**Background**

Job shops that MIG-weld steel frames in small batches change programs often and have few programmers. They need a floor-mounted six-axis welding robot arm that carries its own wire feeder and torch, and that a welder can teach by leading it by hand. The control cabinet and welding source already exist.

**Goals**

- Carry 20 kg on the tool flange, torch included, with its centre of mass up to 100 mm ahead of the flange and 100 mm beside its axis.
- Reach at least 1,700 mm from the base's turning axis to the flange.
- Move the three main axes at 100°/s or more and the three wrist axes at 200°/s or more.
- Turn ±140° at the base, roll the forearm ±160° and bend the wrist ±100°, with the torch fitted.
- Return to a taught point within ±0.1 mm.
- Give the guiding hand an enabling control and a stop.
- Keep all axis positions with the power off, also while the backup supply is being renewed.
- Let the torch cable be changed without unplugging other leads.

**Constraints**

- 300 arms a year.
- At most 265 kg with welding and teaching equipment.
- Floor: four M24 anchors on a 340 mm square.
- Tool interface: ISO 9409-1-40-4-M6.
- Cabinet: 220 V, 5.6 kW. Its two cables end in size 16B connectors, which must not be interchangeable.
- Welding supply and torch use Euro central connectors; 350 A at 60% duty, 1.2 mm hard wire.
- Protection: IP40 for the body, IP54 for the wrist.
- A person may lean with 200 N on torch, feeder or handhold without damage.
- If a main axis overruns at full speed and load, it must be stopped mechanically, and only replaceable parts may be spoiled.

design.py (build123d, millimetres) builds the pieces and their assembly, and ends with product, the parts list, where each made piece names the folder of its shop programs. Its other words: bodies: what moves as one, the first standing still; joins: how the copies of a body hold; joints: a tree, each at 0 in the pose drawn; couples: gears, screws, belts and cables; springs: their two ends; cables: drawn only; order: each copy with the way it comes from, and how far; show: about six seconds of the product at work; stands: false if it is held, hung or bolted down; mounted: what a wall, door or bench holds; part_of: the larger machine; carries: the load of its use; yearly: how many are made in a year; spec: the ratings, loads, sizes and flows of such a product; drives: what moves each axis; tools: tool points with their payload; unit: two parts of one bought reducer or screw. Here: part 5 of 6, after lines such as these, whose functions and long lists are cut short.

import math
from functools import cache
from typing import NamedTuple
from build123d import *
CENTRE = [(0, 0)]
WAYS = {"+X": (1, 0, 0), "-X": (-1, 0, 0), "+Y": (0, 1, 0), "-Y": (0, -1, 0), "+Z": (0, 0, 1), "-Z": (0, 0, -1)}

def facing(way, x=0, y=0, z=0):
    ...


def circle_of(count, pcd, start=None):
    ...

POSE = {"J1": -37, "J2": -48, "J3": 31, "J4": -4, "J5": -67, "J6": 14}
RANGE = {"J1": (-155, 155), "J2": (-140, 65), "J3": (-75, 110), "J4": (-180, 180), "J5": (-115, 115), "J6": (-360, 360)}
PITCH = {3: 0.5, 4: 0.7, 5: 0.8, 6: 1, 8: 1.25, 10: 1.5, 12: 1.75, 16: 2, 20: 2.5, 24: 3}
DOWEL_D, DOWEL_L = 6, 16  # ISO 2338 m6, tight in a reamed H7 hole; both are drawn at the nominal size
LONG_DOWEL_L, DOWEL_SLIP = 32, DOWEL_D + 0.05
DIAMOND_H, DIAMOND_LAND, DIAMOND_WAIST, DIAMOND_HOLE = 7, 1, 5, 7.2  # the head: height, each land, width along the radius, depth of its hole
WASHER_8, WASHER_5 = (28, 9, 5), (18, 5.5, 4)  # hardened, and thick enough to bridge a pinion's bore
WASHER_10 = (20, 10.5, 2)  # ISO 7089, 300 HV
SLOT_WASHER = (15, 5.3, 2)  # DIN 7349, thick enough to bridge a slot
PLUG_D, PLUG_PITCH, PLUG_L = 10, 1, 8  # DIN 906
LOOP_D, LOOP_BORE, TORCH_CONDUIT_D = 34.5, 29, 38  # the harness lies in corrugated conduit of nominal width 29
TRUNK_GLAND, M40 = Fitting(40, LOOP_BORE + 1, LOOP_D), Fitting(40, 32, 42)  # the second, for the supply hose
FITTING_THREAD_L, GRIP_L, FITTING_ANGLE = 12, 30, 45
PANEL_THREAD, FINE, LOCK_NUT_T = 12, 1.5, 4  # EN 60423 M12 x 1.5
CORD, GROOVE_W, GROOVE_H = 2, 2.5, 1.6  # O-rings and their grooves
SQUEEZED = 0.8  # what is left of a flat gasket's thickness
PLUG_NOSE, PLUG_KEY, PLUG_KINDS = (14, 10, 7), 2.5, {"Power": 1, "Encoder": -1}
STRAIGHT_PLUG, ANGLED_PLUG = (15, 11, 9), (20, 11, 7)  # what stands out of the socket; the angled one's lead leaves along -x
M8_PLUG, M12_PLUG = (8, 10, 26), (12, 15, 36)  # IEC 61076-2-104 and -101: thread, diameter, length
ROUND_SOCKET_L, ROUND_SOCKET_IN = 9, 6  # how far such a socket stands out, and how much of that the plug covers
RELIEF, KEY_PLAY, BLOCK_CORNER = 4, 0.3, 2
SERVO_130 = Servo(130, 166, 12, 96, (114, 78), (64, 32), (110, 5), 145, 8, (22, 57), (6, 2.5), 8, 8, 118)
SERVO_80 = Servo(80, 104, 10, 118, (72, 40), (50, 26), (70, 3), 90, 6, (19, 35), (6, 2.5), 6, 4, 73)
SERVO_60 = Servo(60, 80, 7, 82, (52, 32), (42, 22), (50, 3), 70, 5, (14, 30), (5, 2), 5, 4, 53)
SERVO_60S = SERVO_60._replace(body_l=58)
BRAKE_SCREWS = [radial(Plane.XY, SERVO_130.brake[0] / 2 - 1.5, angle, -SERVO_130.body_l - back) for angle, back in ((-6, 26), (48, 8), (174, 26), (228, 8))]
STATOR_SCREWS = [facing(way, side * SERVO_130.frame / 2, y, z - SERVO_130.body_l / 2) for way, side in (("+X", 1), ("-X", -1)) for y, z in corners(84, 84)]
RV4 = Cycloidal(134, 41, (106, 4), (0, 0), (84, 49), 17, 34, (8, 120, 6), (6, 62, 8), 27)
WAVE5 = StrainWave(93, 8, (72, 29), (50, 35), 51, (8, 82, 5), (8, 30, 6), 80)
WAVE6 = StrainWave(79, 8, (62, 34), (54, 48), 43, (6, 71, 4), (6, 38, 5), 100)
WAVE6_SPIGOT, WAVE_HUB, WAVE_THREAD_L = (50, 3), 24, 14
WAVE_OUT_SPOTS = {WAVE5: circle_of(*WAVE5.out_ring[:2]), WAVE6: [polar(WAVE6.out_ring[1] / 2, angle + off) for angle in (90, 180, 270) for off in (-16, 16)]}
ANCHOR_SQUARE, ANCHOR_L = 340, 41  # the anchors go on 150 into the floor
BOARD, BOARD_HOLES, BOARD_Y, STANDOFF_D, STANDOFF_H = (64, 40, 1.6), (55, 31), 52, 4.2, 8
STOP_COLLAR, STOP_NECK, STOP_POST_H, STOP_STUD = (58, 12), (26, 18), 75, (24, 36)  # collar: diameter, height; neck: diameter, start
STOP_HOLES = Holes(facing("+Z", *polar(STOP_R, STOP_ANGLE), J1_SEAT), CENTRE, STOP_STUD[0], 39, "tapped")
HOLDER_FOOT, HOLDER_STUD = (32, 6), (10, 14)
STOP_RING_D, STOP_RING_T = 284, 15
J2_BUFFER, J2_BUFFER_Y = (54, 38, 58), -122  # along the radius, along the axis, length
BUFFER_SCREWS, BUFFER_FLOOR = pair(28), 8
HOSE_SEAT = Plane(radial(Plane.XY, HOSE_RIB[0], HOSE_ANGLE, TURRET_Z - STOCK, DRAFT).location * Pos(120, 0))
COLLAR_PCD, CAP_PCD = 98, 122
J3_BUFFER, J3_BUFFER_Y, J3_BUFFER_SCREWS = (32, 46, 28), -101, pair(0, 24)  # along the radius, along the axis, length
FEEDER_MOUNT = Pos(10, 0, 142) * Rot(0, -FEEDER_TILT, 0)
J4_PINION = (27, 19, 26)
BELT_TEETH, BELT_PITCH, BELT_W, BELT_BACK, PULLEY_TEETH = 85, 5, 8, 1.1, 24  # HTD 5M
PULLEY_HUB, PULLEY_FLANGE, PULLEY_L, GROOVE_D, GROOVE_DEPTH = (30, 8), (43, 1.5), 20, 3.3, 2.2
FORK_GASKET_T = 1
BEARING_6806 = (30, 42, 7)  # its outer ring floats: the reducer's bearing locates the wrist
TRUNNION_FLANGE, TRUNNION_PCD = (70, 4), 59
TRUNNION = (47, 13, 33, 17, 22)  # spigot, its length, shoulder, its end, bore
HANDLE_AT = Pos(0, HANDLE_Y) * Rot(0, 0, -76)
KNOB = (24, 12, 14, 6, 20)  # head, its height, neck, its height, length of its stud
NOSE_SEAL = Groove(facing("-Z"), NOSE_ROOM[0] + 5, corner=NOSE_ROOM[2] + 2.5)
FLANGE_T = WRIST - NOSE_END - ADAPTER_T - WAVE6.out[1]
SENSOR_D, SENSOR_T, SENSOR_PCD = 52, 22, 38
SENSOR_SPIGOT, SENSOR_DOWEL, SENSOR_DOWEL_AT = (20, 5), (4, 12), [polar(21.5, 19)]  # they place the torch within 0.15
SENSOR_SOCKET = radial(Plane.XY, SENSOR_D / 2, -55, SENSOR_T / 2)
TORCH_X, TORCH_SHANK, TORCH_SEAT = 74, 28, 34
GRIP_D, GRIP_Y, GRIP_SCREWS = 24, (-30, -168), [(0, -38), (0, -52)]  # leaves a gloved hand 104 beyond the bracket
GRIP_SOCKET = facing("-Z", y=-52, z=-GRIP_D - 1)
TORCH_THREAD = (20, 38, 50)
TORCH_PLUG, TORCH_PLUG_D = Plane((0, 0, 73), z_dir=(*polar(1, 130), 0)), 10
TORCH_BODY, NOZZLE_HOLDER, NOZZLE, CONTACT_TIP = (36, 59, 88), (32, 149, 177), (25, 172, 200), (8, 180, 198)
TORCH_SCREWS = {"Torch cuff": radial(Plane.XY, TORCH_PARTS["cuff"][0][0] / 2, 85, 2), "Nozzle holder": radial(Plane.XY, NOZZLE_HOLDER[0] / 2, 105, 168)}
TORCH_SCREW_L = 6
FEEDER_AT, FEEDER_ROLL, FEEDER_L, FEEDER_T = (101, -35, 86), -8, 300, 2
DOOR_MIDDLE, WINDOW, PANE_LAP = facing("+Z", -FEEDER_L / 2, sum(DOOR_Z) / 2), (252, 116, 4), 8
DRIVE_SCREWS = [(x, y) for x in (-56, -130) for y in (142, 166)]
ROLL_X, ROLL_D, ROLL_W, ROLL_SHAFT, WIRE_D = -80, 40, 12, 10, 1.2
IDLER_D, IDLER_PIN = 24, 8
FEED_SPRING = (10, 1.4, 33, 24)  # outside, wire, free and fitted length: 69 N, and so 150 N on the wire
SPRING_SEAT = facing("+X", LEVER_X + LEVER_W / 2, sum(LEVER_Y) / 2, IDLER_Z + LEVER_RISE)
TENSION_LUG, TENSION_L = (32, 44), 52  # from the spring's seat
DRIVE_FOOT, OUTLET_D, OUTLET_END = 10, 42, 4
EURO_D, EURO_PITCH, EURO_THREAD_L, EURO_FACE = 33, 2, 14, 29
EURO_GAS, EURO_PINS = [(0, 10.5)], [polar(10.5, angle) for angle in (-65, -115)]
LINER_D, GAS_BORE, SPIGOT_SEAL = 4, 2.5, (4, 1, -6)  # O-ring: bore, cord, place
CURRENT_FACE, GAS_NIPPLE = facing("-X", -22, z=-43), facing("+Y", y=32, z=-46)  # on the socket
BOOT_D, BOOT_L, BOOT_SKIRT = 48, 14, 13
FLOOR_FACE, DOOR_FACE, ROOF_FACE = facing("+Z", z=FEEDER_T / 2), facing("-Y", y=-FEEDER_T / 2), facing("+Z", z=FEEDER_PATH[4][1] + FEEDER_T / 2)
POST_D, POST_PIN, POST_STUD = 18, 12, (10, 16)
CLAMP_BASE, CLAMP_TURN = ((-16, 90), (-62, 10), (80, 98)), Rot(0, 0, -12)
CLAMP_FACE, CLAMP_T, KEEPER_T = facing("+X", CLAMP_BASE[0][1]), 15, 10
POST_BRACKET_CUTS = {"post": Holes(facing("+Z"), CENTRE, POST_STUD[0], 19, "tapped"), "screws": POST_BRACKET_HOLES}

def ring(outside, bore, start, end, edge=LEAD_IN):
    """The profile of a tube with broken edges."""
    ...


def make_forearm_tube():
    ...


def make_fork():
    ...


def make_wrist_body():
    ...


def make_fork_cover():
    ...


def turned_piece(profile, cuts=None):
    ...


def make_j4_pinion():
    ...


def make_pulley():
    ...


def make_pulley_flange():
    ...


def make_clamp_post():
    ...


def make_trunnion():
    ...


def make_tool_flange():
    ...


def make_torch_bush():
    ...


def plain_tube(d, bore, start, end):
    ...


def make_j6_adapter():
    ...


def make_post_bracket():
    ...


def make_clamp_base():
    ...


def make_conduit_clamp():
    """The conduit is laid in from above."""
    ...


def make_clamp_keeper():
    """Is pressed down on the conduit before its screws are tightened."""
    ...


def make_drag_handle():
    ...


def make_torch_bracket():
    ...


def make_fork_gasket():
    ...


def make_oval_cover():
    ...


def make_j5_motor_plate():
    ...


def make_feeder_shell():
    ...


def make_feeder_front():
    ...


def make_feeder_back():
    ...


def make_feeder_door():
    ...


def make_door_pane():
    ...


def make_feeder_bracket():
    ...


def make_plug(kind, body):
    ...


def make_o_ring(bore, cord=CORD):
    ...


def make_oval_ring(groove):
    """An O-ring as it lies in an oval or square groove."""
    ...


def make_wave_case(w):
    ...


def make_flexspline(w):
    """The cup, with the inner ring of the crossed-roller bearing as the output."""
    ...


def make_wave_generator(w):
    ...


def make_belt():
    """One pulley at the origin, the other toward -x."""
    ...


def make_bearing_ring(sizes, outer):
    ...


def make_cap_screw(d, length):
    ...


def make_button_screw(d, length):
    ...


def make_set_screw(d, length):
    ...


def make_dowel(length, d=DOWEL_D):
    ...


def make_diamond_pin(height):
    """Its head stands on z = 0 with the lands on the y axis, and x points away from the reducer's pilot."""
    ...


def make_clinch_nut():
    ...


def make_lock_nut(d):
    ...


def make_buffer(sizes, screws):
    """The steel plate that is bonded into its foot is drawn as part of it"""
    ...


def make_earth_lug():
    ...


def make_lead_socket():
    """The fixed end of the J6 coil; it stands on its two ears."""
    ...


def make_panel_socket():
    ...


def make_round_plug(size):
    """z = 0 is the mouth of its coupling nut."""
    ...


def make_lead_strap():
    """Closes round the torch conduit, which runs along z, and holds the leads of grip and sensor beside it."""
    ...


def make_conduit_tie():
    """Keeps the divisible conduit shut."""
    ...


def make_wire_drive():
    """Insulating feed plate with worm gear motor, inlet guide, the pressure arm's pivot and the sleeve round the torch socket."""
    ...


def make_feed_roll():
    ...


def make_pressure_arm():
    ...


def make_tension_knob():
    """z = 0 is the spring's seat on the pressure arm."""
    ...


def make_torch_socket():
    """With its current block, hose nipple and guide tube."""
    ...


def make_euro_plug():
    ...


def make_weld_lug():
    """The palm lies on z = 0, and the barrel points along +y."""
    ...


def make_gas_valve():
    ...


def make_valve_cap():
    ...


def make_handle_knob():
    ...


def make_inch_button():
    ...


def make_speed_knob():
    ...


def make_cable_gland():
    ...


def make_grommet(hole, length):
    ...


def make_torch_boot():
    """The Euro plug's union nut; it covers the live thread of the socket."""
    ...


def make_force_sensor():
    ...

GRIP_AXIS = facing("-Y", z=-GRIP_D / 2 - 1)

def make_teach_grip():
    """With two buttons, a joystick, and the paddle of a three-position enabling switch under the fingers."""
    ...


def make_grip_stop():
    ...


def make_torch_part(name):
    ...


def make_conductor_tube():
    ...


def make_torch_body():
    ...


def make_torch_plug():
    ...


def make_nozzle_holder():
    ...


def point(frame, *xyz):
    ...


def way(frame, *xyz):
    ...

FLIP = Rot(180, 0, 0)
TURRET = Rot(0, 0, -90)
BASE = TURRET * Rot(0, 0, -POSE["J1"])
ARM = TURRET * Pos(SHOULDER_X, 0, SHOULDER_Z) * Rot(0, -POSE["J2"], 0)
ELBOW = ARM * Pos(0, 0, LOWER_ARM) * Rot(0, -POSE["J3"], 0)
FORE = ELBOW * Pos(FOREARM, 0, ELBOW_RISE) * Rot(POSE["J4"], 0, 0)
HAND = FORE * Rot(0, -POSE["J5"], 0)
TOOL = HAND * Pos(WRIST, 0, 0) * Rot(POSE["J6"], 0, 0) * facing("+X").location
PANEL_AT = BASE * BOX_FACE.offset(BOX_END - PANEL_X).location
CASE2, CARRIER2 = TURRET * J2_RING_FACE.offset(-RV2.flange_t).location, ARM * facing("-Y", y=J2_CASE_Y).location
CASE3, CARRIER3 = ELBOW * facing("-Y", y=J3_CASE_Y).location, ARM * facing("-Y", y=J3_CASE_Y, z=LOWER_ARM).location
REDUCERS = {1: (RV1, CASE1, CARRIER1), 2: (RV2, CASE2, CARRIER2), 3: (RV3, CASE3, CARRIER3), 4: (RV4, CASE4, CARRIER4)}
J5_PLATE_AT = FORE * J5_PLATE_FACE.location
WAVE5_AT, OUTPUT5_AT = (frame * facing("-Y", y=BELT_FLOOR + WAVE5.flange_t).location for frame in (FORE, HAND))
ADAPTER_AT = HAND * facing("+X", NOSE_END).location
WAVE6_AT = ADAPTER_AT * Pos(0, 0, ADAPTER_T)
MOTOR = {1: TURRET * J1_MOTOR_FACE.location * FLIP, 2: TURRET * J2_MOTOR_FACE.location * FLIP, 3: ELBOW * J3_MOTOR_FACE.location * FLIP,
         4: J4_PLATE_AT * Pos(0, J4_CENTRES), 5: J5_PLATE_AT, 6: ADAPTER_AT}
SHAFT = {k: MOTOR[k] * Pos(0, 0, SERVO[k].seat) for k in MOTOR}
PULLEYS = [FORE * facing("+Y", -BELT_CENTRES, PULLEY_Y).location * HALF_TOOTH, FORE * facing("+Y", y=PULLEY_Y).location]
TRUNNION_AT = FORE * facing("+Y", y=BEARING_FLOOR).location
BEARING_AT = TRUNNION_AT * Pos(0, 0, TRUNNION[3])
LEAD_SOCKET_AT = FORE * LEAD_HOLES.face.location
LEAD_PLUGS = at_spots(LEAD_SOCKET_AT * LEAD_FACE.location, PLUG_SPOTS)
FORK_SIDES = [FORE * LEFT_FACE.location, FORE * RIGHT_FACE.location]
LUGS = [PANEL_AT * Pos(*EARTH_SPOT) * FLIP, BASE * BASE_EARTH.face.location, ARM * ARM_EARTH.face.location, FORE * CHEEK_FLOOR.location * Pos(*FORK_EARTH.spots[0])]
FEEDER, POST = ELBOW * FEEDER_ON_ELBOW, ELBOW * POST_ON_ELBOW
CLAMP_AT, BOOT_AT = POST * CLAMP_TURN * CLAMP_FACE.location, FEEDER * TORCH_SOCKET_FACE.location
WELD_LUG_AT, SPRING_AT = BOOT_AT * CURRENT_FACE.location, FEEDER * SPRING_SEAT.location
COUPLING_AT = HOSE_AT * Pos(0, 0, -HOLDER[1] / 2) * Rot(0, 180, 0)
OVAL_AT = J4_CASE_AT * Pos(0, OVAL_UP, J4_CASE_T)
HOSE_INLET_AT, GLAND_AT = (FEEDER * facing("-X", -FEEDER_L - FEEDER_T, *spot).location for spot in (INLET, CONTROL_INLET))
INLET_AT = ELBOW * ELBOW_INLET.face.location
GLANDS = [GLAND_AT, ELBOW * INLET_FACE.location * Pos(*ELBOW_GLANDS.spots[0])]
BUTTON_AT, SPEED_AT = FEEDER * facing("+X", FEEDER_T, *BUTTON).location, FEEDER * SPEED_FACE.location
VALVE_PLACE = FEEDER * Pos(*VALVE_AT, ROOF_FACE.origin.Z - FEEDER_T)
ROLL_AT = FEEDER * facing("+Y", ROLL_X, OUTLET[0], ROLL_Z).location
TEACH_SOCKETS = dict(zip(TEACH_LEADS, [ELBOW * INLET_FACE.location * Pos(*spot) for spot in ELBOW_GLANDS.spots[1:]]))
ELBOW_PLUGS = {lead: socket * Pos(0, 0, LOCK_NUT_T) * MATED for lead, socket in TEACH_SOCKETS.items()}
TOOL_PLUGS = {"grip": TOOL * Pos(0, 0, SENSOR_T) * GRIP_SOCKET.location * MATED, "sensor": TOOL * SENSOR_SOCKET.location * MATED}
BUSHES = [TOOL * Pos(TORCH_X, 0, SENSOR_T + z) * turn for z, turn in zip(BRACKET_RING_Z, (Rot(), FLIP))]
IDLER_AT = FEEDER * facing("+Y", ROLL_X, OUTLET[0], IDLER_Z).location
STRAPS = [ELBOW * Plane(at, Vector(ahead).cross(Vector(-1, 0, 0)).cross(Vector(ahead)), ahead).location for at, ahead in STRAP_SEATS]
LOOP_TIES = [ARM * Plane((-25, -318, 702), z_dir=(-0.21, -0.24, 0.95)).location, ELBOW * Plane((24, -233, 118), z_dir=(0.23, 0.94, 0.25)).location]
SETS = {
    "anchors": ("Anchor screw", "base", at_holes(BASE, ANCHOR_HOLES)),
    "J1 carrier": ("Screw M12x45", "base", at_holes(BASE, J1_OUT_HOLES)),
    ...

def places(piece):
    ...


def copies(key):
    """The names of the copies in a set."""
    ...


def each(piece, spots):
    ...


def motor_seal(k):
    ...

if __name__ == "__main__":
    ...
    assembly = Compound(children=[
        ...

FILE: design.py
        OVAL_AT * make_oval_cover(),  # Oval cover-1
        SHAFT[4] * make_j4_pinion(),  # J4 pinion-1
        SHAFT[4] * Pos(0, 0, J4_PINION[0]) * plain_tube(*WASHER_5[:2], 0, WASHER_5[2]),  # Washer M5-1
        FORE * make_forearm_tube(),  # Forearm tube-1
        FORE * make_fork(),  # Fork-1
        *each(make_fork_gasket(), FORK_SIDES),  # Fork gasket
        *each(make_fork_cover(), [side * Pos(0, 0, SQUEEZED * FORK_GASKET_T) for side in FORK_SIDES]),  # Fork cover
        FORE * HANDLE_AT * make_drag_handle(),  # Drag handle-1
        *each(make_handle_knob(), places("Handle knob")),  # Handle knob
        J5_PLATE_AT * make_j5_motor_plate(),  # J5 motor plate-1
        *each(make_pulley(), PULLEYS),  # Pulley
        PULLEYS[0] * Pos(0, 0, PULLEY_L - PULLEY_FLANGE[1]) * make_pulley_flange(),  # Pulley flange-1
        PULLEYS[1] * Pos(0, 0, (PULLEY_HUB[1] + PULLEY_L - BELT_W) / 2) * make_belt(),  # Belt-1
        WAVE5_AT * make_wave_case(WAVE5),  # J5 reducer case-1
        OUTPUT5_AT * make_flexspline(WAVE5),  # J5 flexspline-1
        WAVE5_AT * make_wave_generator(WAVE5),  # J5 wave generator-1
        HAND * make_wrist_body(),  # Wrist body-1
        TRUNNION_AT * make_trunnion(),  # Trunnion-1
        BEARING_AT * make_bearing_ring(BEARING_6806, True),  # Wrist bearing outer-1
        BEARING_AT * make_bearing_ring(BEARING_6806, False),  # Wrist bearing inner-1
        TRUNNION_AT * Pos(0, 0, -TRUNNION_FLANGE[1]) * FLIP * make_grommet(TRUNNION[4], 28),  # Wrist grommet-1
        LEAD_SOCKET_AT * make_lead_socket(),  # Lead socket-1
        LEAD_PLUGS[0] * make_plug("Power", STRAIGHT_PLUG),  # Power lead plug-1
        LEAD_PLUGS[1] * make_plug("Encoder", STRAIGHT_PLUG),  # Encoder lead plug-1
        ADAPTER_AT * make_j6_adapter(),  # J6 adapter-1
        ADAPTER_AT * NOSE_SEAL.face.offset(-GROOVE_H / 2).location * make_oval_ring(NOSE_SEAL),  # O-ring 80x2-1
        motor_seal(6),  # O-ring 53x2-2
        WAVE6_AT * Pos(0, 0, -GROOVE_H / 2) * make_o_ring(SERVO_60.seal),  # O-ring 53x2-3
        WAVE6_AT * make_wave_case(WAVE6),  # J6 reducer case-1
        TOOL * Pos(0, 0, -FLANGE_T - WAVE6.out[1]) * make_flexspline(WAVE6),  # J6 flexspline-1
        WAVE6_AT * make_wave_generator(WAVE6),  # J6 wave generator-1
        TOOL * make_tool_flange(),  # Tool flange-1
        TOOL * make_force_sensor(),  # Force sensor-1
        TOOL * Pos(0, 0, SENSOR_T) * make_torch_bracket(),  # Torch bracket-1
        *each(make_torch_bush(), BUSHES),  # Torch bush
        TEACH_SOCKETS["grip"] * make_panel_socket(),  # Grip socket-1
        TEACH_SOCKETS["sensor"] * make_panel_socket(),  # Sensor socket-1
        *each(make_round_plug(M12_PLUG), [ELBOW_PLUGS["grip"], TOOL_PLUGS["grip"]]),  # Grip plug
        ELBOW_PLUGS["sensor"] * make_round_plug(M12_PLUG),  # Sensor plug M12-1
        TOOL_PLUGS["sensor"] * make_round_plug(M8_PLUG),  # Sensor plug M8-1
        *each(make_lead_strap(), STRAPS),  # Lead strap
        *each(make_conduit_tie(), LOOP_TIES),  # Conduit tie
        TOOL * Pos(0, 0, SENSOR_T) * make_teach_grip(),  # Teach grip-1
        TOOL * Pos(0, 0, SENSOR_T) * GRIP_AXIS.offset(-GRIP_Y[1]).location * make_grip_stop(),  # Grip stop button-1
        TOOL * Pos(TORCH_X, 0) * make_torch_part("cuff"),  # Torch cuff-1
        TOOL * Pos(TORCH_X, 0) * make_torch_part("nut"),  # Torch nut-1
        TOOL * Pos(TORCH_X, 0) * make_torch_part("insulator"),  # Torch insulator-1
        TOOL * Pos(TORCH_X, 0) * make_torch_body(),  # Torch body-1
        TOOL * Pos(TORCH_X, 0) * TORCH_PLUG.offset(TORCH_BODY[0] / 2 - 4).location * make_torch_plug(),  # Torch plug-1
        TOOL * Pos(TORCH_X, 0) * make_torch_part("collar"),  # Torch collar-1
        TOOL * Pos(TORCH_X, 0) * make_torch_part("neck"),  # Torch neck-1
        TOOL * Pos(TORCH_X, 0) * make_torch_part("diffuser"),  # Gas diffuser-1
        TOOL * Pos(TORCH_X, 0) * make_conductor_tube(),  # Conductor tube-1
        TOOL * Pos(TORCH_X, 0) * make_nozzle_holder(),  # Nozzle holder-1
        TOOL * Pos(TORCH_X, 0) * turned_piece(ring(NOZZLE[0], NOZZLE[0] - 6, *NOZZLE[1:], 1)),  # Nozzle-1
        TOOL * Pos(TORCH_X, 0) * plain_tube(CONTACT_TIP[0], WIRE_D + 0.2, *CONTACT_TIP[1:]),  # Contact tip-1
        ELBOW * FEEDER_MOUNT * make_feeder_bracket(),  # Feeder bracket-1
        FEEDER * make_feeder_shell(),  # Feeder shell-1
        FEEDER * facing("+X").location * make_feeder_front(),  # Feeder front-1
        FEEDER * facing("+X", -FEEDER_L - FEEDER_T).location * make_feeder_back(),  # Feeder back-1
        FEEDER * DOOR_FACE.location * make_feeder_door(),  # Feeder door-1
        FEEDER * DOOR_FACE.location * DOOR_MIDDLE.offset(-FEEDER_T).location * make_door_pane(),  # Door pane-1
        FEEDER * make_wire_drive(),  # Wire drive-1
        ROLL_AT * make_feed_roll(),  # Feed roll-1
        FEEDER * make_pressure_arm(),  # Pressure arm-1
        IDLER_AT * turned_piece(ring(IDLER_D, IDLER_PIN, -ROLL_W / 2, ROLL_W / 2)),  # Pressure roll-1
        SPRING_AT * plain_tube(FEED_SPRING[0], FEED_SPRING[0] - 2 * FEED_SPRING[1], 0, FEED_SPRING[3]),  # Pressure spring-1
        SPRING_AT * make_tension_knob(),  # Tension knob-1
        BOOT_AT * make_torch_socket(),  # Torch socket-1
        WELD_LUG_AT * make_weld_lug(),  # Weld lug-1
        BOOT_AT * make_euro_plug(),  # Euro plug-1
        BOOT_AT * Pos(*EURO_GAS[0], SPIGOT_SEAL[2]) * make_o_ring(*SPIGOT_SEAL[:2]),  # O-ring 4x1-1
        VALVE_PLACE * make_gas_valve(),  # Gas valve-1
        VALVE_PLACE * Pos(0, 0, FEEDER_T) * make_valve_cap(),  # Valve cap-1
        BUTTON_AT * make_inch_button(),  # Inching button-1
        SPEED_AT * make_speed_knob(),  # Speed knob-1
        *each(make_cable_gland(), GLANDS),  # Cable gland

        *each(make_lock_nut(PANEL_THREAD), [p * Pos(0, 0, -FEEDER_T) * FLIP for p in (BUTTON_AT, GLAND_AT, SPEED_AT)]),  # Lock nut M12
        POST * make_post_bracket(),  # Post bracket-1
        POST * make_clamp_post(),  # Clamp post-1
        POST * CLAMP_TURN * make_clamp_base(),  # Clamp base-1
        CLAMP_AT * make_conduit_clamp(),  # Conduit clamp-1
        CLAMP_AT * Pos(0, 0, -KEEPER_T) * make_clamp_keeper(),  # Clamp keeper-1
        BOOT_AT * make_torch_boot(),  # Torch boot-1
        *each(make_earth_lug(), LUGS),  # Earth lug
        *each(make_buffer(J2_BUFFER, BUFFER_SCREWS), places("J2 buffer")),  # J2 buffer
        *each(make_buffer(J3_BUFFER, J3_BUFFER_SCREWS), places("J3 buffer")),  # J3 buffer
        *each(make_set_screw(PLUG_D, PLUG_L), places("Grease plug")),  # Grease plug
        *each(make_set_screw(4, 6), places("Set screw M4x6")),  # Set screw M4x6
        *each(make_dowel(DOWEL_L), places("Dowel 6x16")),  # Dowel 6x16
        *each(make_dowel(LONG_DOWEL_L), places("Dowel 6x32")),  # Dowel 6x32
        *each(make_diamond_pin(DIAMOND_H), places("Diamond pin 6x7")),  # Diamond pin 6x7
        *each(make_diamond_pin(DIAMOND_H + STOP_RING_T), places("Diamond pin 6x22")),  # Diamond pin 6x22
        *each(make_dowel(SENSOR_DOWEL[1], SENSOR_DOWEL[0]), places("Dowel 4x12")),  # Dowel 4x12
        *each(plain_tube(*WASHER_10[:2], 0, WASHER_10[2]), places("Washer M10")),  # Washer M10
        *each(plain_tube(*SLOT_WASHER[:2], 0, SLOT_WASHER[2]), places("Slot washer M5")),  # Slot washer M5
        *each(make_clinch_nut(), places("Clinch nut")),  # Clinch nut
        *each(plain_tube(STANDOFF_D, 3, 0, STANDOFF_H), places("Standoff")),  # Standoff
        *each(make_cap_screw(24, ANCHOR_L), places("Anchor screw")),  # Anchor screw
        *each(make_cap_screw(8, 25), places("Ring screw M8x25")),  # Ring screw M8x25
        *each(make_cap_screw(10, 40), places("Ring screw M10x40")),  # Ring screw M10x40
        *each(make_button_screw(4, 6), places("Button screw M4x6")),  # Button screw M4x6
        *each(make_button_screw(4, 10), places("Button screw M4x10")),  # Button screw M4x10
        *each(make_button_screw(4, 16), places("Button screw M4x16")),  # Button screw M4x16
        *each(make_button_screw(5, 12), places("Button screw M5x12")),  # Button screw M5x12
        *each(make_button_screw(5, 25), places("Button screw M5x25")),  # Button screw M5x25
        *each(make_cap_screw(3, 6), places("Screw M3x6")),  # Screw M3x6
        *each(make_cap_screw(4, 6), places("Screw M4x6")),  # Screw M4x6
        *each(make_cap_screw(4, 8), places("Screw M4x8")),  # Screw M4x8
        *each(make_cap_screw(4, 10), places("Screw M4x10")),  # Screw M4x10
        *each(make_cap_screw(4, 12), places("Screw M4x12")),  # Screw M4x12
        *each(make_cap_screw(4, 16), places("Screw M4x16")),  # Screw M4x16
        *each(make_cap_screw(4, 30), places("Screw M4x30")),  # Screw M4x30
        *each(make_cap_screw(5, 12), places("Screw M5x12")),  # Screw M5x12
        *each(make_cap_screw(5, 14), places("Screw M5x14")),  # Screw M5x14
        *each(make_cap_screw(5, 16), places("Screw M5x16")),  # Screw M5x16
        *each(make_cap_screw(5, 20), places("Screw M5x20")),  # Screw M5x20
        *each(make_cap_screw(5, 25), places("Screw M5x25")),  # Screw M5x25
        *each(make_cap_screw(6, 12), places("Screw M6x12")),  # Screw M6x12
        *each(make_cap_screw(6, 14), places("Screw M6x14")),  # Screw M6x14
        *each(make_cap_screw(6, 16), places("Screw M6x16")),  # Screw M6x16
        *each(make_cap_screw(6, 20), places("Screw M6x20")),  # Screw M6x20
        *each(make_cap_screw(6, 25), places("Screw M6x25")),  # Screw M6x25
        *each(make_cap_screw(6, 60), places("Screw M6x60")),  # Screw M6x60
        *each(make_cap_screw(8, 25), places("Screw M8x25")),  # Screw M8x25
        *each(make_cap_screw(8, 30), places("Screw M8x30")),  # Screw M8x30
        *each(make_cap_screw(8, 35), places("Screw M8x35")),  # Screw M8x35
        *each(make_cap_screw(8, 40), places("Screw M8x40")),  # Screw M8x40
        *each(make_cap_screw(8, 60), places("Screw M8x60")),  # Screw M8x60
        *each(make_cap_screw(8, 70), places("Screw M8x70")),  # Screw M8x70
        *each(make_cap_screw(10, 16), places("Screw M10x16")),  # Screw M10x16
        *each(make_cap_screw(10, 35), places("Screw M10x35")),  # Screw M10x35
        *each(make_cap_screw(10, 40), places("Screw M10x40")),  # Screw M10x40
        *each(make_cap_screw(10, 80), places("Screw M10x80")),  # Screw M10x80
        *each(make_cap_screw(12, 45), places("Screw M12x45")),  # Screw M12x45
    ])

# ---------------------------------------------------------------- pieces
RED, BLACK, PLASTIC, BRIGHT = "#c3121e paint", "black paint", "black plastic", "aluminium"
# The aluminium castings are ordered as A356-T6: the foundry solution treats and ages them before they are machined.
CAST, WROUGHT, SHEET, STEEL = "aluminium A356", "aluminium 6061-T6", "aluminium 5052-H32", "steel DC01"
MADE = {
    "Base": ("cast iron", BLACK), "Turret": (CAST, RED), "Lower arm": (CAST, RED), "Elbow housing": (CAST, RED), "Forearm tube": (CAST, RED), "Fork": (CAST, RED), "Wrist body": (CAST, RED),
    "Gasket": ("rubber NBR", "black rubber"), "Base cover": (STEEL, BLACK), "Connector plate": ("mild steel S235", BLACK), "Battery bracket": (STEEL, "zinc steel"),
    "Stop post": ("structural steel S355", "blackened steel"), "J1 sleeve": ("steel C45", "blackened steel"), "J4 sleeve": ("steel C45", "blackened steel"), "Stop ring": (WROUGHT, RED),
    "J1 pinion": ("case-hardening steel 16MnCr5", "steel"), "J4 pinion": ("case-hardening steel 16MnCr5", "steel"),
    "Motor tube": (WROUGHT, BRIGHT), "Motor collar": (WROUGHT, RED), "Motor cap": ("ABS", PLASTIC), "J3 cover": ("ABS", PLASTIC), "Rear cover": ("ABS", PLASTIC), "Fork cover": ("ABS", PLASTIC),
    "Arm plate": (STEEL, RED), "Outlet plate": (STEEL, RED), "Oval cover": (STEEL, RED), "Door pane": ("PC", "#3a3a3c plastic"),
    "J4 motor plate": (WROUGHT, RED), "J4 gear case": (WROUGHT, RED), "J6 adapter": (WROUGHT, RED), "J5 motor plate": (WROUGHT, BRIGHT),
    "Pulley": (WROUGHT, BRIGHT), "Pulley flange": (WROUGHT, BRIGHT), "Trunnion": ("steel C45", "blackened steel"), "Tool flange": ("steel C45", "nickel"),
    "Drag handle": (WROUGHT, BLACK), "Torch bracket": (WROUGHT, BLACK),
    "Feeder bracket": ("mild steel S235", BLACK), "Feeder shell": (SHEET, BLACK), "Feeder front": (SHEET, BLACK), "Feeder back": (SHEET, BLACK), "Feeder door": (SHEET, BLACK),
    "Post bracket": (WROUGHT, RED), "Clamp post": ("stainless steel 303", "stainless steel"), "Clamp base": (WROUGHT, BRIGHT), "Conduit clamp": (WROUGHT, BRIGHT),
    "Clamp keeper": (WROUGHT, BLACK), "J4 seal cap": (WROUGHT, BRIGHT), "Fork gasket": ("rubber NBR", "black rubber"), "Torch bush": ("phenolic laminate", PLASTIC),
}


def threads(d, start, end, spots=CENTRE, male=False, on=Plane.XY, pitch=None):
    return [{"male": male, "d": d, "pitch": pitch or PITCH[d], "from": point(on.location, *s, start), "to": point(on.location, *s, end)} for s in spots]


def round_socket(size, on):
    return threads(size[0], ROUND_SOCKET_L, 1, male=True, on=on, pitch=1)


def bought(name, finish, material, grams, tapped=()):
    return {"bought": name, "finish": finish, "material": material, "grams": round(grams), **({"threads": tapped} if tapped else {})}


def servo_pieces(size, s, rating, grams):
    name = f"AC servo motor 220 V {rating}, frame {s.frame}, with shaft seal, 24 V brake and absolute encoder"
    end = -s.body_l - s.brake[1]
    tapped = threads(4, end, end + 10, circle_of(4, COLLAR_PCD)) + [thread for face in BRAKE_SCREWS for thread in threads(4, 0, -7, on=face)]
    return {
        **{f"{kind} plug {size}": bought(name, PLASTIC, "plastic", 3) for kind in PLUG_KINDS if s is not SERVO_130},
        f"Stator {size}": bought(name, BLACK, "steel", 0.58 * grams, [thread for face in STATOR_SCREWS if s is SERVO_130 for thread in threads(4, 0, -7, on=face)]),
        f"Rotor {size}": bought(name, "steel", "steel", 0.22 * grams, threads(s.end_thread, s.shaft[1], s.shaft[1] - 2.5 * s.end_thread)),
        f"Brake {size}": bought(name, BLACK, "steel", 0.18 * grams, tapped if s is SERVO_130 else ()),
        f"Encoder {size}": bought(name, PLASTIC, "plastic", 0.02 * grams),
    }


def rv_pieces(k, name, finish, grams):
    rv = REDUCERS[k][0]
    return {
        f"J{k} reducer case": bought(name, finish, "steel", 0.43 * grams, threads(6, 0, 14, circle_of(*rv.case_ring[:2])) if rv is RV4 else ()),
        f"J{k} main bearing": bought(name, "steel", "steel", 0.02 * grams),
        f"J{k} carrier": bought(name, "blackened steel", "steel", 0.315 * grams, threads(rv.out_ring[2], rv.out[1], rv.out[1] - rv.plate_t + 2, circle_of(*rv.out_ring[:2]))),
        f"J{k} cycloid disc": bought(name, "steel", "steel", 0.09 * grams),
        f"J{k} crankshaft": bought(name, "blackened steel", "steel", 0.01 * grams),
    }


def wave_pieces(k, w, name, grams):
    return {
        f"J{k} reducer case": bought(name, "steel", "steel", 0.62 * grams),
        f"J{k} flexspline": bought(name, "steel", "steel", 0.28 * grams, threads(w.out_ring[2], w.out[1], w.out[1] - WAVE_THREAD_L, WAVE_OUT_SPOTS[w])),
        f"J{k} wave generator": bought(name, "steel", "steel", 0.1 * grams),
    }


RV_NAMES = {k: f"sealed cycloidal reducer size {size}, {REDUCERS[k][0].ratio}:1" for k, size in ((1, "100C, hollow"), (2, "110E"), (3, "40E"), (4, "10C, hollow"))}
TORCH = "straight MIG machine torch 350 A, air-cooled"
FEED_UNIT = "wire feed unit with gear motor 24 V 50 W, sprung pressure arm and Euro central socket 500 A"
GRIP = "teaching grip with buttons, joystick, three-position enabling switch and emergency stop, 24 V, RS-485"
LEAD_CONNECTOR = "twin motor connector with latches, pitch 4.2, 600 V 9 A: 6 poles for power, earth and brake, 6 screened poles for the encoder"
TORCH_PIECES = {"Torch nut": ("brass", "brass", 150), "Torch insulator": (PLASTIC, "plastic", 25), "Torch body": (BRIGHT, "aluminium", 45), "Torch plug": (PLASTIC, "plastic", 1),
                "Torch collar": ("brass", "brass", 90), "Torch neck": ("chrome", "steel", 45), "Gas diffuser": ("brass", "brass", 55), "Conductor tube": ("copper", "copper", 70),
                "Nozzle holder": (PLASTIC, "plastic", 22), "Nozzle": ("brass", "brass", 48), "Contact tip": ("copper", "copper", 8)}
PIECES = {
    **{name: {"folder": name.lower().replace(" ", "_"), "material": material, "finish": finish} for name, (material, finish) in MADE.items()},
    **{piece: {"bought": "ISO4762 " + piece.split()[-1], "finish": "zinc steel"} for piece, _, _ in SETS.values() if piece.startswith("Screw")},
    **{piece: {"bought": "ISO7380 " + piece.split()[-1], "finish": "zinc steel"} for piece, _, _ in SETS.values() if piece.startswith("Button screw")},
    "Ring screw M10x40": {"bought": "ISO4762 M10x40", "finish": RED},
    "Ring screw M8x25": {"bought": "ISO4762 M8x25", "finish": RED},
    "Anchor screw": {**bought("anchor screw M24 with socket head, drawn down to the floor", "blackened steel", "steel", 320, threads(24, 0, -ANCHOR_L, male=True)), "hosted": True},
    "Set screw M4x6": {"bought": "ISO4026 M4x6"},
    "Grease plug": bought("screw plug DIN 906 M10x1", "zinc steel", "steel", 4, threads(PLUG_D, 0, -PLUG_L, male=True, pitch=PLUG_PITCH)),
    "Dowel 6x16": {"bought": "ISO2338 6x16"},
    "Dowel 6x32": {"bought": "ISO2338 6x32"},
    "Dowel 4x12": {"bought": "ISO2338 4x12"},
    "Diamond pin 6x7": bought("diamond locating pin DIN 6321 C 6 x 7, hardened and ground, shank 4 n6, head g6", "steel", "steel", 1.6),
    "Diamond pin 6x22": bought("diamond locating pin like DIN 6321 C 6 with a head 22 long, hardened and ground, shank 4 n6, head g6", "steel", "steel", 3.6),
    "Washer M10": {"bought": "ISO7089 M10"},
    "Clinch nut": {"bought": "CLINCH M4"},
    "Standoff": {"bought": "STANDOFF M3x8"},
    "Cable gland": {"bought": "GLAND M12", "finish": PLASTIC},
    "Washer M8": bought("hardened washer {} x {} x {}, 45 HRC".format(*WASHER_8), "blackened steel", "steel", 22),
    "Washer M5": bought("hardened washer {} x {} x {}, 45 HRC".format(*WASHER_5), "blackened steel", "steel", 7),
    "Slot washer M5": bought("washer DIN 7349 M5", "zinc steel", "steel", 2.4),
    **{f"O-ring {d}x2": {"bought": f"ORING {d}x2", "material": "rubber NBR"} for d in (118, 100, 79, 75, 73, 53, 12)},
    "O-ring 4x1": {"bought": "ORING 4x1", "material": "rubber NBR"},
    "O-ring 123x2": bought("O-ring 123 x 2, laid in an oval groove", "black rubber", "rubber NBR", 2),
    "O-ring 80x2": bought("O-ring 80 x 2, laid in a square groove", "black rubber", "rubber NBR", 1),
    "Earth lug": bought("serrated ring terminal M4, angled", "zinc steel", "copper", 1),
    **{f"Lock nut M{d}": bought(f"lock nut M{d}x1.5", "nickel", "brass", d / 3, threads(d, 0, LOCK_NUT_T, pitch=FINE)) for d in (PANEL_THREAD, M40.thread)},
    **servo_pieces("2 kW", SERVO_130, "2 kW 9.55 N m, to 3000 rpm", 11500),
    **servo_pieces("1 kW", SERVO_80, "1 kW 4 N m, to 3000 rpm", 4600),
    **servo_pieces("400 W", SERVO_60, "400 W 1.27 N m, to 6500 rpm", 1800),
    **servo_pieces("200 W", SERVO_60S, "200 W 0.64 N m, to 6500 rpm", 1400),
    **rv_pieces(1, RV_NAMES[1], "stainless steel", 19500),
    **rv_pieces(2, RV_NAMES[2], RED, 17400),
    **rv_pieces(3, RV_NAMES[3], RED, 9300),
    **rv_pieces(4, RV_NAMES[4], BLACK, 4200),
    **{f"J{k} case O-ring": bought(RV_NAMES[k], "black rubber", "rubber NBR", 2) for k in (1, 2, 3)},
    "J1 centre gear": bought(RV_NAMES[1], "steel", "steel", 4000),
    "J2 input gear": bought(RV_NAMES[2], "steel", "steel", 380),
    "J3 input gear": bought(RV_NAMES[3], "steel", "steel", 200),
    "J4 centre gear": bought(RV_NAMES[4], "steel", "steel", 500),
    **wave_pieces(5, WAVE5, "strain wave reducer size 20, 80:1, with crossed-roller bearing and input shaft", 1100),
    **wave_pieces(6, WAVE6, "strain wave reducer size 17, 100:1, with crossed-roller bearing", 900),
    **{f"Gear bearing {side}": bought("ball bearing 6815, 75 x 95 x 10", "steel", "steel", 75) for side in ("outer", "inner")},
    **{f"J4 gear bearing {side}": bought("ball bearing 6807, 35 x 47 x 7", "steel", "steel", 14) for side in ("outer", "inner")},
    **{f"Wrist bearing {side}": bought("sealed ball bearing 6806-2RS, 30 x 42 x 7", "steel", "steel", 13) for side in ("outer", "inner")},
    "J1 lip seal": bought("shaft seal DIN 3760 60 x 80 x 8", "black rubber", "rubber NBR", 25),
    "J4 lip seal": bought("shaft seal DIN 3760 26 x 37 x 7", "black rubber", "rubber NBR", 6),
    "Belt": bought("timing belt HTD 425-5M-8", "black rubber", "rubber CR", 14),
    "Stop sleeve": bought("polyurethane buffer sleeve 42 x 26 x 57", "black rubber", "TPU", 60),
    "J2 buffer": bought("polyurethane buffer block {} x {} x {}, 95 Shore A, on a bonded steel plate".format(*J2_BUFFER), "#c3121e plastic", "TPU", 190),
    "J3 buffer": bought("polyurethane buffer block {} x {} x {}, 95 Shore A, on a bonded steel plate".format(*J3_BUFFER), "black rubber", "TPU", 80),
    "Socket": bought("heavy-duty connector size 16B, male insert, 6 poles of 40 A, 36 of 10 A and earth, 250 V", "grey paint", "aluminium", 260),
    "Signal socket": bought("heavy-duty connector size 16B, female insert, 72 poles of 10 A and earth", "grey paint", "aluminium", 260),
    "Lead socket": bought(LEAD_CONNECTOR, PLASTIC, "PA6", 10),
    **{f"{kind} lead plug": bought(LEAD_CONNECTOR, PLASTIC, "PA6", 3) for kind in PLUG_KINDS},
    **{f"{lead} socket": bought(f"panel socket M12, {poles} poles, keyed, 30 V", "nickel", "brass", 14, threads(PANEL_THREAD, 0, -8, male=True, pitch=FINE) + round_socket(M12_PLUG, Plane.XY.offset(LOCK_NUT_T)))
       for lead, poles in (("Grip", 12), ("Sensor", 4))},
    **{piece: bought(f"screened cable plug M{size[0]}, {poles} poles, keyed, 30 V", PLASTIC, "brass", size[1], threads(size[0], 0, ROUND_SOCKET_IN, pitch=1))
       for piece, size, poles in (("Grip plug", M12_PLUG, 12), ("Sensor plug M12", M12_PLUG, 4), ("Sensor plug M8", M8_PLUG, 4))},
    "Conduit tie": {**bought("cable tie 4.8 x 160", PLASTIC, "PA6", 1), "flexible": True},
    "Lead strap": {**bought("releasable conduit strap 38 with stand-off for two leads", PLASTIC, "PA6", 5), "flexible": True},
    "Cell": bought("lithium cell ER34615 3.6 V with lead and keyed plug, not rechargeable", "blue plastic", "steel", 105),
    "Battery board": bought("assembled battery board with four headers and a Schottky diode for each cell", "green plastic", "FR4", 8),
    "J1 grommet": bought("split multiple cable grommet for a 72 hole", "black rubber", "rubber NBR", 55),
    "Wrist grommet": bought("sleeve grommet for a 22 hole", "black rubber", "rubber NBR", 3),
    "Cable tie": {**bought("releasable cable tie 4.8 x 250", "white plastic", "PA6", 2), "flexible": True},
    **{f"{piece} fitting": bought(f"conduit gland M{size.thread}, {form}", PLASTIC, "PA6", grams, threads(size.thread, 0, -FITTING_THREAD_L, male=True, pitch=FINE))
       for piece, size, form, grams in (("Angled", TRUNK_GLAND, "45 degrees, divisible", 62), ("Hose", M40, "straight", 55))},
    "Conduit fitting": bought("conduit flange for nominal width 29, divisible", PLASTIC, "PA6", 45),
    **{f"{piece} holder": bought(f"conduit holder {bore} with clamping knob, swivelling on a steel stud", PLASTIC, "PA6-GF30", grams, threads(HOLDER_STUD[0], 0, -HOLDER_STUD[1], male=True))
       for piece, bore, grams in (("Conduit", M40.conduit, 110), ("Loop", LOOP_D, 100))},
    "Conduit clip": bought("snap-on conduit clip 34.5 on a spacer with M5 brass insert", PLASTIC, "PA6", 24, threads(5, 0, -11)),
    "Handle knob": bought("knurled knob 24 with M6x20 steel stud", PLASTIC, "PA6", 13, threads(6, 0, -KNOB[4], male=True)),
    "Force sensor": bought("six-axis force sensor 500 N, 24 V, RS-485", BLACK, "aluminium", 130,
                           threads(4, SENSOR_T, SENSOR_T - 9, circle_of(4, SENSOR_PCD, 0)) + round_socket(M8_PLUG, SENSOR_SOCKET)),
    "Teach grip": bought(GRIP, PLASTIC, "aluminium", 160, threads(4, 0, -9, GRIP_SCREWS) + round_socket(M12_PLUG, GRIP_SOCKET)),
    "Grip stop button": bought(GRIP, "red plastic", "PA6", 5),
    **{name: bought(TORCH, *look) for name, look in TORCH_PIECES.items()},
    "Torch cuff": bought("torch cable's front connector, in an insulating sleeve", PLASTIC, "brass", 120, threads(*TORCH_THREAD, male=True, pitch=FINE)),
    "Euro plug": bought("torch cable's Euro central plug, 500 A", "brass", "brass", 75),
    "Torch boot": bought("torch cable's insulating union nut M33x2", PLASTIC, "PA6-GF30", 35, threads(EURO_D, -BOOT_SKIRT, BOOT_L / 2, pitch=EURO_PITCH)),
    "Supply coupling": bought("supply hose's Euro central socket, 500 A, in an insulating elbow", PLASTIC, "brass", 450),
    "Weld lug": bought("tubular cable lug 70 mm2, M10", "copper", "copper", 45),
    "Wire drive": bought(FEED_UNIT, "dark grey paint", "PA6-GF30", 2000, threads(5, FEEDER_T / 2, FEEDER_T / 2 + DRIVE_FOOT, DRIVE_SCREWS) + threads(6, *TENSION_LUG, on=SPRING_SEAT)),
    "Feed roll": bought(FEED_UNIT, "steel", "steel", 140),
    "Pressure arm": bought(FEED_UNIT, BRIGHT, "aluminium", 45),
    "Pressure roll": bought(FEED_UNIT, "steel", "steel", 37),
    "Tension knob": bought(FEED_UNIT, PLASTIC, "steel", 12, threads(6, FEED_SPRING[3] + 2, TENSION_L, male=True)),
    "Torch socket": bought(FEED_UNIT, "brass", "brass", 410, threads(EURO_D, 0, -EURO_THREAD_L, male=True, pitch=EURO_PITCH) + threads(10, 0, -14, on=CURRENT_FACE)),
    "Pressure spring": bought("compression spring {1} x {0} x {2}, 8 active coils, 7.7 N/mm".format(*FEED_SPRING), "steel", "spring steel", 3),
    "Gas valve": bought("solenoid gas valve 24 V 5 W, panel mounting", "brass", "brass", 220, threads(PANEL_THREAD, 0, 12, male=True, pitch=FINE)),
    "Valve cap": bought("fluted cap nut 42, M12x1.5", PLASTIC, "PA6", 25, threads(PANEL_THREAD, 0, 12, pitch=FINE)),
    "Inching button": bought("push button 12 mm, 24 V 2 A", PLASTIC, "PA6", 8, threads(PANEL_THREAD, 0, -12, male=True, pitch=FINE)),
    "Speed knob": bought("wire speed potentiometer 10 kOhm with domed knob", PLASTIC, "PA6", 60, threads(PANEL_THREAD, 0, -10, male=True, pitch=FINE)),
}
for name in ("Screw M4x8", "Screw M6x16", "Screw M6x20", "Screw M6x60", "Button screw M4x10", "Button screw M4x16"):
    PIECES[name]["finish"] = "blackened steel"
PIECES["Torch nut"]["threads"] = threads(*TORCH_THREAD, pitch=FINE)
for name, face in TORCH_SCREWS.items():
    PIECES[name]["threads"] = PIECES[name].get("threads", []) + threads(4, 0, -TORCH_SCREW_L - 0.5, on=face)
PIECES["Base"]["threads"] = threads(STOP_STUD[0], 0, -STOP_HOLES.depth, STOP_HOLES.spots, on=STOP_HOLES.face)
PIECES["Stop post"]["threads"] = threads(STOP_STUD[0], -RELIEF, -STOP_STUD[1], male=True)
PIECES["Post bracket"]["threads"] = threads(POST_STUD[0], 0, -POST_BRACKET_CUTS["post"].depth)
PIECES["Clamp post"]["threads"] = threads(POST_STUD[0], -RELIEF, -POST_STUD[1], male=True)


# ---------------------------------------------------------------- bodies
def one(*pieces):
    return [f"{piece}-1" for piece in pieces]


def several(piece, count):
    return [f"{piece}-{k + 1}" for k in range(count)]


MOTOR_COPY = {1: "2 kW-1", 2: "2 kW-2", 3: "1 kW-1", 4: "400 W-1", 5: "400 W-2", 6: "200 W-1"}
ROTOR = {k: f"Rotor {copy}" for k, copy in MOTOR_COPY.items()}
STATOR = {k: [f"{part} {copy}" for part in ("Stator", "Brake", "Encoder") + ("Power plug", "Encoder plug") * (k in (3, 4, 5))] for k, copy in MOTOR_COPY.items()}
J6_PLUGS, COIL_END = one("Power plug 200 W", "Encoder plug 200 W"), one("Lead socket", "Power lead plug", "Encoder lead plug")
CASE = {k: one(f"J{k} reducer case") + several(f"J{k} main bearing", 2) + one(f"J{k} case O-ring") * (k < 4) for k in REDUCERS}
CARRIER = {k: one(f"J{k} carrier") + several(f"J{k} cycloid disc", 2) + several(f"J{k} crankshaft", 3) for k in REDUCERS}
J4_CRANKS = {f"J4 crank {k}": f"J4 crankshaft-{k}" for k in (1, 2, 3)}
BODIES = {
    "base": one("Base") + CARRIER[1],
    "turret": one("Turret", "Stop ring", "Gear bearing outer", "J1 lip seal", "Motor tube", "Motor collar", "Motor cap", "Loop holder", "J1 grommet", "Supply coupling")
    + ["Conduit holder-2"] + several("O-ring 118x2", 3) + CASE[1] + CASE[2] + STATOR[1] + STATOR[2],
    "lower arm": one("Lower arm", "Arm plate", "Outlet plate", "Angled fitting", "Lock nut M40", "Conduit clip", "Conduit tie") + ["Earth lug-3", "O-ring 12x2-2", "O-ring 12x2-3"] + CARRIER[2] + CARRIER[3],
    "elbow": one("Elbow housing", "J3 cover", "Rear cover", "J4 motor plate", "J4 sleeve", "J4 gear case", "Oval cover", "O-ring 73x2", "O-ring 53x2", "O-ring 75x2", "O-ring 123x2",
                 "Feeder bracket", "Feeder shell", "Feeder front", "Feeder back", "Feeder door", "Wire drive", "Torch socket", "Gas valve", "Valve cap", "Inching button", "Speed knob",
                 "Post bracket", "Clamp post", "Clamp base", "Conduit clamp", "Clamp keeper", "Torch boot", "Conduit fitting", "Hose fitting",
                 "Door pane", "Pressure spring", "Tension knob", "Weld lug", "Euro plug", "O-ring 4x1", "Grip socket", "Sensor socket", "Grip plug", "Sensor plug M12")
    + ["Lock nut M40-2", "Conduit tie-2"] + several("Lead strap", 2)
    + several("J4 gear bearing outer", 2) + several("Lock nut M12", 3) + several("Cable gland", 2) + CASE[3] + CARRIER[4][:-len(J4_CRANKS)] + STATOR[3] + STATOR[4],
    "forearm": one("Forearm tube", "Fork", "Drag handle", "J5 motor plate", "Belt", "J5 reducer case", "Trunnion", "Wrist grommet", "Wrist bearing inner") + several("Fork cover", 2)
    + COIL_END + ["Earth lug-4", "Lead strap-3"] + several("Fork gasket", 2) + one("J4 seal cap", "J4 lip seal", "O-ring 100x2") + CASE[4] + STATOR[5],
    "wrist": one("Wrist body", "J5 flexspline", "Wrist bearing outer", "J6 adapter", "J6 reducer case", "O-ring 80x2") + ["O-ring 53x2-2", "O-ring 53x2-3"] + STATOR[6] + J6_PLUGS,
    "tool": one("J6 flexspline", "Tool flange", "Force sensor", "Torch bracket", "Teach grip", "Grip stop button", "Torch cuff", "Sensor plug M8", *TORCH_PIECES)
    + several("Torch bush", 2) + ["Grip plug-2"],
    "J1 centre gear": one("J1 centre gear", "Gear bearing inner"),
    "J1 rotor": [ROTOR[1], *one("J1 pinion", "Washer M8")],
    "J2 rotor": [ROTOR[2], *one("J2 input gear")],
    "J3 rotor": [ROTOR[3], *one("J3 input gear")],
    **{crank: [copy] for crank, copy in J4_CRANKS.items()},
    "J4 centre gear": one("J4 centre gear") + several("J4 gear bearing inner", 2),
    "J4 rotor": [ROTOR[4], *one("J4 pinion", "Washer M5")],
    "J5 input": ["J5 wave generator-1", "Pulley-2"],
    "J5 rotor": [ROTOR[5], "Pulley-1", "Pulley flange-1"],
    "J6 rotor": [ROTOR[6], *one("J6 wave generator")],
    "feed roll": one("Feed roll"),
    "pressure arm": one("Pressure arm"),
    "pressure roll": one("Pressure roll"),
}
for key, (_, body, _) in SETS.items():
    BODIES[body] += copies(key)


def hinge(name, on, moves, frame, axis=(0, 0, 1)):
    limits = {"range": [end - POSE[name] for end in RANGE[name]]} if name in RANGE else {}
    return {"name": name, "type": "hinge", "on": on, "moves": moves, "at": point(frame), "axis": way(frame, *axis), **limits}


# ---------------------------------------------------------------- order of assembly
def put(names, frame=None, travel=0, xyz=(0, 0, 1)):
    names = [names] if isinstance(names, str) else names
    return {"put": names, **({"from": way(frame, *xyz), "travel": travel} if frame else {})}


def fit(key, travel=30):
    return put(copies(key), SETS[key][2][0], travel)


def fit_singly(key, travel):
    return [put(copy, place, travel) for copy, place in zip(copies(key), SETS[key][2])]


def moved_in(names, frame, *moves):
    """moves: (way, distance), from its place outward."""
    return {"put": names, "path": [list(Vector(way(frame, *xyz)) * far) for xyz, far in moves]}


def group(name, frame, travel, xyz, *steps):
    return [{"group": name, "steps": list(steps)}, put("@" + name, frame, travel, xyz)]


def motor(k):
    return put(STATOR[k] + [ROTOR[k]])


def rings(bearing, k=1):
    return [f"{bearing} {side}-{k}" for side in ("outer", "inner")]


UP, DOWN, AHEAD, BEHIND, LEFT, RIGHT = (WAYS[w] for w in ("+Z", "-Z", "+X", "-X", "+Y", "-Y"))
# The leads are drawn in and the gear rooms are filled with grease before the covers and plugs go on; these have no step
ORDER = [
    put("Base-1"), fit("J1 dowel"), put("J1 sleeve-1", BASE, 20), put("O-ring 79x2-1", BASE, 210), put("O-ring 12x2-1", BASE, 10), fit("J1 drain"), fit("outer earth"), fit("stop post", 50),
    fit("stop sleeve", 40),
    *group("turret", TURRET, 220, UP,
           put("Turret-1"), put("J1 lip seal-1", TURRET, 100, DOWN), fit("J1 case dowel"), fit("J2 case dowel", 40), put("Stop ring-1", TURRET, 30, DOWN), fit("stop ring"),
           *group("J1 reducer", TURRET, 110, DOWN, put("J1 centre gear-1"), put(rings("Gear bearing"), TURRET, 20), put(CASE[1] + CARRIER[1], TURRET, 110, DOWN)),
           fit("J1 case", 90), fit("J1 fill"), fit("J2 fill"), fit("ear screw")),
    fit("J1 carrier", 60), put("Conduit holder-1", BASE, 20, DOWN), put("Earth lug-2", LUGS[1], 10), fit("base earth"), put("Base cover-1", BASE, 20, DOWN), fit("base cover"), *fit_singly("anchors", 50),
    put("J1 grommet-1", TURRET, 20), put("Loop holder-1", TURRET, 20),
    *group("supply", TURRET * HOSE_SEAT.location, 20, UP, put("Conduit holder-2"), put("Supply coupling-1", COUPLING_AT, 70)),
    put("O-ring 118x2-1", MOTOR[1], 10, DOWN), *group("J1 motor", MOTOR[1], 110, DOWN, motor(1), *fit_singly("J1 casing", 10),
                                                      put("J1 pinion-1", MOTOR[1], 60), put("Washer M8-1", MOTOR[1], 10), fit("J1 pinion", 50)),
    fit("J1 motor", 120), put("Motor tube-1", TURRET, 120), put("O-ring 118x2-3", TURRET, 10), put("Motor collar-1", TURRET, 50), fit("collar", 70), put("Motor cap-1", TURRET, 20), fit("cap"),
    put(CASE[2] + CARRIER[2], CASE2, 60), fit("J2 case", 50), *fit_singly("J2 buffers", 20), *fit_singly("J2 buffer screws", 75),
    put("O-ring 118x2-2", MOTOR[2], 10, DOWN), *group("J2 motor", MOTOR[2], 130, DOWN, motor(2), *fit_singly("J2 casing", 10), fit("J2 end shield"),
                                                      put("J2 input gear-1", MOTOR[2], 60), fit("J2 gear", 80)),
    fit("J2 motor", 120),
    *group("lower arm", ARM, 40, RIGHT,
           put("Lower arm-1"), fit("arm dowels"), put(["O-ring 12x2-2", "O-ring 12x2-3"], ARM, 20, LEFT), fit("arm drains", 120), put("Earth lug-3", LUGS[2], 120), fit("arm earth", 120),
           *group("clip", ARM, 90, RIGHT, put("Arm plate-1"), put("Conduit clip-1", ARM, 10, LEFT), fit("conduit clip")),
           *group("outlet", ARM, 20, RIGHT, put("Outlet plate-1"), put("Angled fitting-1", ARM, 20, RIGHT), put("Lock nut M40-1", ARM, 20, LEFT)), fit("arm plates", 50)),
    fit("J2 washers", 170), fit("J2 carrier", 170),
    *group("elbow", ELBOW, 40, LEFT,
           put("Elbow housing-1"), fit("J3 case dowel", 40), put(CASE[3] + CARRIER[3], CASE3, 60), fit("J3 case", 50), *fit_singly("J3 buffers", 20), *fit_singly("J3 buffer screws", 50),
           fit("J3 fill", 140), fit("head dowels"),
           put("O-ring 73x2-1", MOTOR[3], 130, DOWN), *group("J3 motor", MOTOR[3], 200, DOWN, motor(3), put("J3 input gear-1", MOTOR[3], 40), fit("J3 gear", 60)),
           fit("J3 motor", 140), put("Conduit fitting-1", INLET_AT, 20), fit("inlet", 50), put(["Cable gland-2", "Grip socket-1", "Sensor socket-1"], INLET_AT, 20)),
    fit("J3 washers", 100), fit("J3 carrier", 100),
    *group("J4 motor", ELBOW, 150, AHEAD,
           motor(4), put("O-ring 53x2-1", MOTOR[4], 40), put("J4 pinion-1", MOTOR[4], 40), put("Washer M5-1", MOTOR[4], 10), fit("J4 pinion"),
           put("J4 motor plate-1", MOTOR[4], 50), fit("J4 motor", 100), put("J4 sleeve-1", ELBOW, 265, BEHIND)),
    *group("J4 reducer", ELBOW, 135, AHEAD,
           put("J4 gear case-1"), fit("J4 dowel"), put("O-ring 75x2-1", ELBOW, 10, AHEAD), put(CASE[4] + CARRIER[4], ELBOW, 20, AHEAD), fit("J4 carrier", 50),
           *group("J4 gear", ELBOW, 100, BEHIND, put("J4 centre gear-1"), put(rings("J4 gear bearing"), ELBOW, 20, BEHIND), put(rings("J4 gear bearing", 2), ELBOW, 70, AHEAD)),
           put("O-ring 123x2-1", ELBOW, 10, BEHIND), fit("J4 drain"), fit("J4 fill")),
    fit("J4 gear case", 70), put("Oval cover-1", OVAL_AT, 10), fit("oval cover"),
    *group("seal cap", FORE, 55, AHEAD, put("J4 seal cap-1"), put("J4 lip seal-1", FORE, 40, BEHIND), put("O-ring 100x2-1", FORE, 10, BEHIND)),
    *group("tube", FORE, 55, AHEAD, put("Forearm tube-1"), fit("J4 case dowel")), fit("J4 case", 70),

    *group("wrist", FORE, 20, AHEAD,
           put("Fork-1"), fit("fork dowel"), fit("J5 case dowel"), put("Wrist body-1", FORE, 130, AHEAD), fit("nose dowels"), fit("J5 dowel", 60),
           *group("J5 reducer", FORE, 50, LEFT, put(one("J5 reducer case", "J5 flexspline", "J5 wave generator")), put("Pulley-2", FORE, 30, LEFT), fit("input pulley", 10)),
           fit("J5 case"), fit("J5 output", 130),
           *group("J5 motor", FORE, 160, LEFT, motor(5), put("J5 motor plate-1", MOTOR[5], 40), fit("J5 motor", 100),
                  *group("motor pulley", MOTOR[5], 30, UP, put("Pulley-1"), put("Pulley flange-1", MOTOR[5], 10)), fit("motor pulley", 10)),
           {"put": ["Belt-1"], "in_place": "threaded"},  # looped over the flanged pulley, then slid onto the open one
           fit("tension screw", 40), fit("J5 plate washers"), fit("J5 plate"),
           *group("J6 drive", HAND, 120, AHEAD,
                  motor(6), put("O-ring 53x2-2", MOTOR[6], 40), put("J6 adapter-1", MOTOR[6], 40), fit("J6 motor", 80), put("J6 wave generator-1", MOTOR[6], 40), fit("J6 generator"),
                  fit("J6 case dowel"), put("O-ring 53x2-3", MOTOR[6], 30), put(one("J6 reducer case", "J6 flexspline"), MOTOR[6], 30), fit("J6 case", 60),
                  *fit_singly("J6 plugs", 20), put("O-ring 80x2-1", MOTOR[6], 120, DOWN)),
           fit("J6 adapter", 80),
           # the coil is threaded through the trunnion, plugs first, and plugged into the motor through the open bearing seat
           put(J6_PLUGS, FORE, 60, RIGHT),
           *group("trunnion", FORE, 50, RIGHT, put("Trunnion-1"), put(rings("Wrist bearing"), FORE, 20, LEFT), put("Wrist grommet-1", FORE, 45, RIGHT)), fit("trunnion"),
           put(COIL_END, FORE, 30, RIGHT), fit("lead sockets"), put("Earth lug-4", LUGS[3], 20), fit("fork earth"),
           *group("flange", TOOL, 20, UP, put("Tool flange-1"), fit("output dowel"), fit("tool dowel")), fit("flange", 40),
           put("Fork gasket-1", FORE, 20, LEFT), put("Fork cover-1", FORE, 20, LEFT), fit("left cover"),
           put("Fork gasket-2", FORE, 20, RIGHT), put("Fork cover-2", FORE, 20, RIGHT), fit("right cover")),
    *fit_singly("fork", 50), put("Drag handle-1", FORE * HANDLE_AT, 80, LEFT), fit("handle knob"), fit("handle screw"),
    put("J3 cover-1", ELBOW, 80, LEFT), fit("J3 cover", 60), put("Rear cover-1", ELBOW, 20, BEHIND), fit("rear cover", 50),
    *group("connector plate", BASE, 170, BEHIND,
           put("Battery bracket-1"), fit("bracket nuts", 5), put(copies("standoffs"), BASE, 10, DOWN), put("Battery board-1", BASE, 10), fit("board"), put(several("Cell", 2), BASE, 10),
           {"put": several("Cable tie", 2), "in_place": "tied"}, put("Connector plate-1", PANEL_AT, 10), fit("battery bracket"), put("Earth lug-1", LUGS[0], 10), fit("plate earth"),
           put(one("Socket", "Signal socket"), PANEL_AT, 30), fit("sockets", 40), put("Gasket-1", PANEL_AT, 160, DOWN)),
    fit("connector plate"),
    *group("clamp", POST, 30, LEFT,
           put("Post bracket-1"), put("Clamp post-1", POST, 20), put("Clamp base-1", POST, 25), fit("post screw"), put("Conduit clamp-1", CLAMP_AT, 10), fit("clamp"),
           put("Clamp keeper-1", POST, 20), fit("keeper")),
    fit("post bracket", 70),
    *group("feeder", ELBOW, 40, LEFT,
           put("Feeder shell-1"), fit("floor nuts", 5), *[moved_in([nut], FEEDER, (LEFT, 10), (AHEAD, FEEDER_L)) for nut in copies("door nuts")],
           fit("roof nuts", 5), *group("feeder front", FEEDER, 10, AHEAD, put("Feeder front-1"), fit("front nuts", 5)), put("Feeder back-1", FEEDER, 10, BEHIND), fit("roof"), fit("front"),
           put("Cable gland-1", GLAND_AT, 20), moved_in(["Lock nut M12-2"], FEEDER, (AHEAD, 50), (UP, 50), (RIGHT, 60)),
           put("Hose fitting-1", HOSE_INLET_AT, 20), moved_in(["Lock nut M40-2"], FEEDER, (AHEAD, 50), (UP, 30), (RIGHT, 150)),
           {"group": "feed unit", "steps": [put(one("Wire drive", "Feed roll", "Pressure arm", "Pressure roll", "Tension knob", "Torch socket")), put("Pressure spring-1", FEEDER, 20, RIGHT)]},
           moved_in(["@feed unit"], FEEDER, (BEHIND, 22), (UP, 25), (RIGHT, 190)), fit("wire drive"),
           *[moved_in([copy], FEEDER, (RIGHT, 25), (UP, 30), (RIGHT, 110)) for copy in one("Weld lug") + copies("lug washer") + copies("weld lug")],
           put("Speed knob-1", SPEED_AT, 30), moved_in(["Lock nut M12-3"], FEEDER, (RIGHT, 20), (UP, 120), (RIGHT, 170)),
           put("Gas valve-1", FEEDER, 50, DOWN), put("Valve cap-1", FEEDER, 20), put("Inching button-1", BUTTON_AT, 30),
           put("Lock nut M12-1", BUTTON_AT, 25, DOWN), *group("door", FEEDER, 10, RIGHT, put("Feeder door-1"), put("Door pane-1", FEEDER, 10, LEFT)), fit("door"),
           put("Feeder bracket-1", FEEDER, 10, DOWN), fit("feeder", 20),
           *group("Euro plug", FEEDER, 25, AHEAD, put("Euro plug-1"), put("O-ring 4x1-1", FEEDER, 20, BEHIND)), put("Torch boot-1", FEEDER, 30, AHEAD)),
    fit("feeder bracket"),
    put("Force sensor-1", TOOL, 20), fit("sensor", 40),
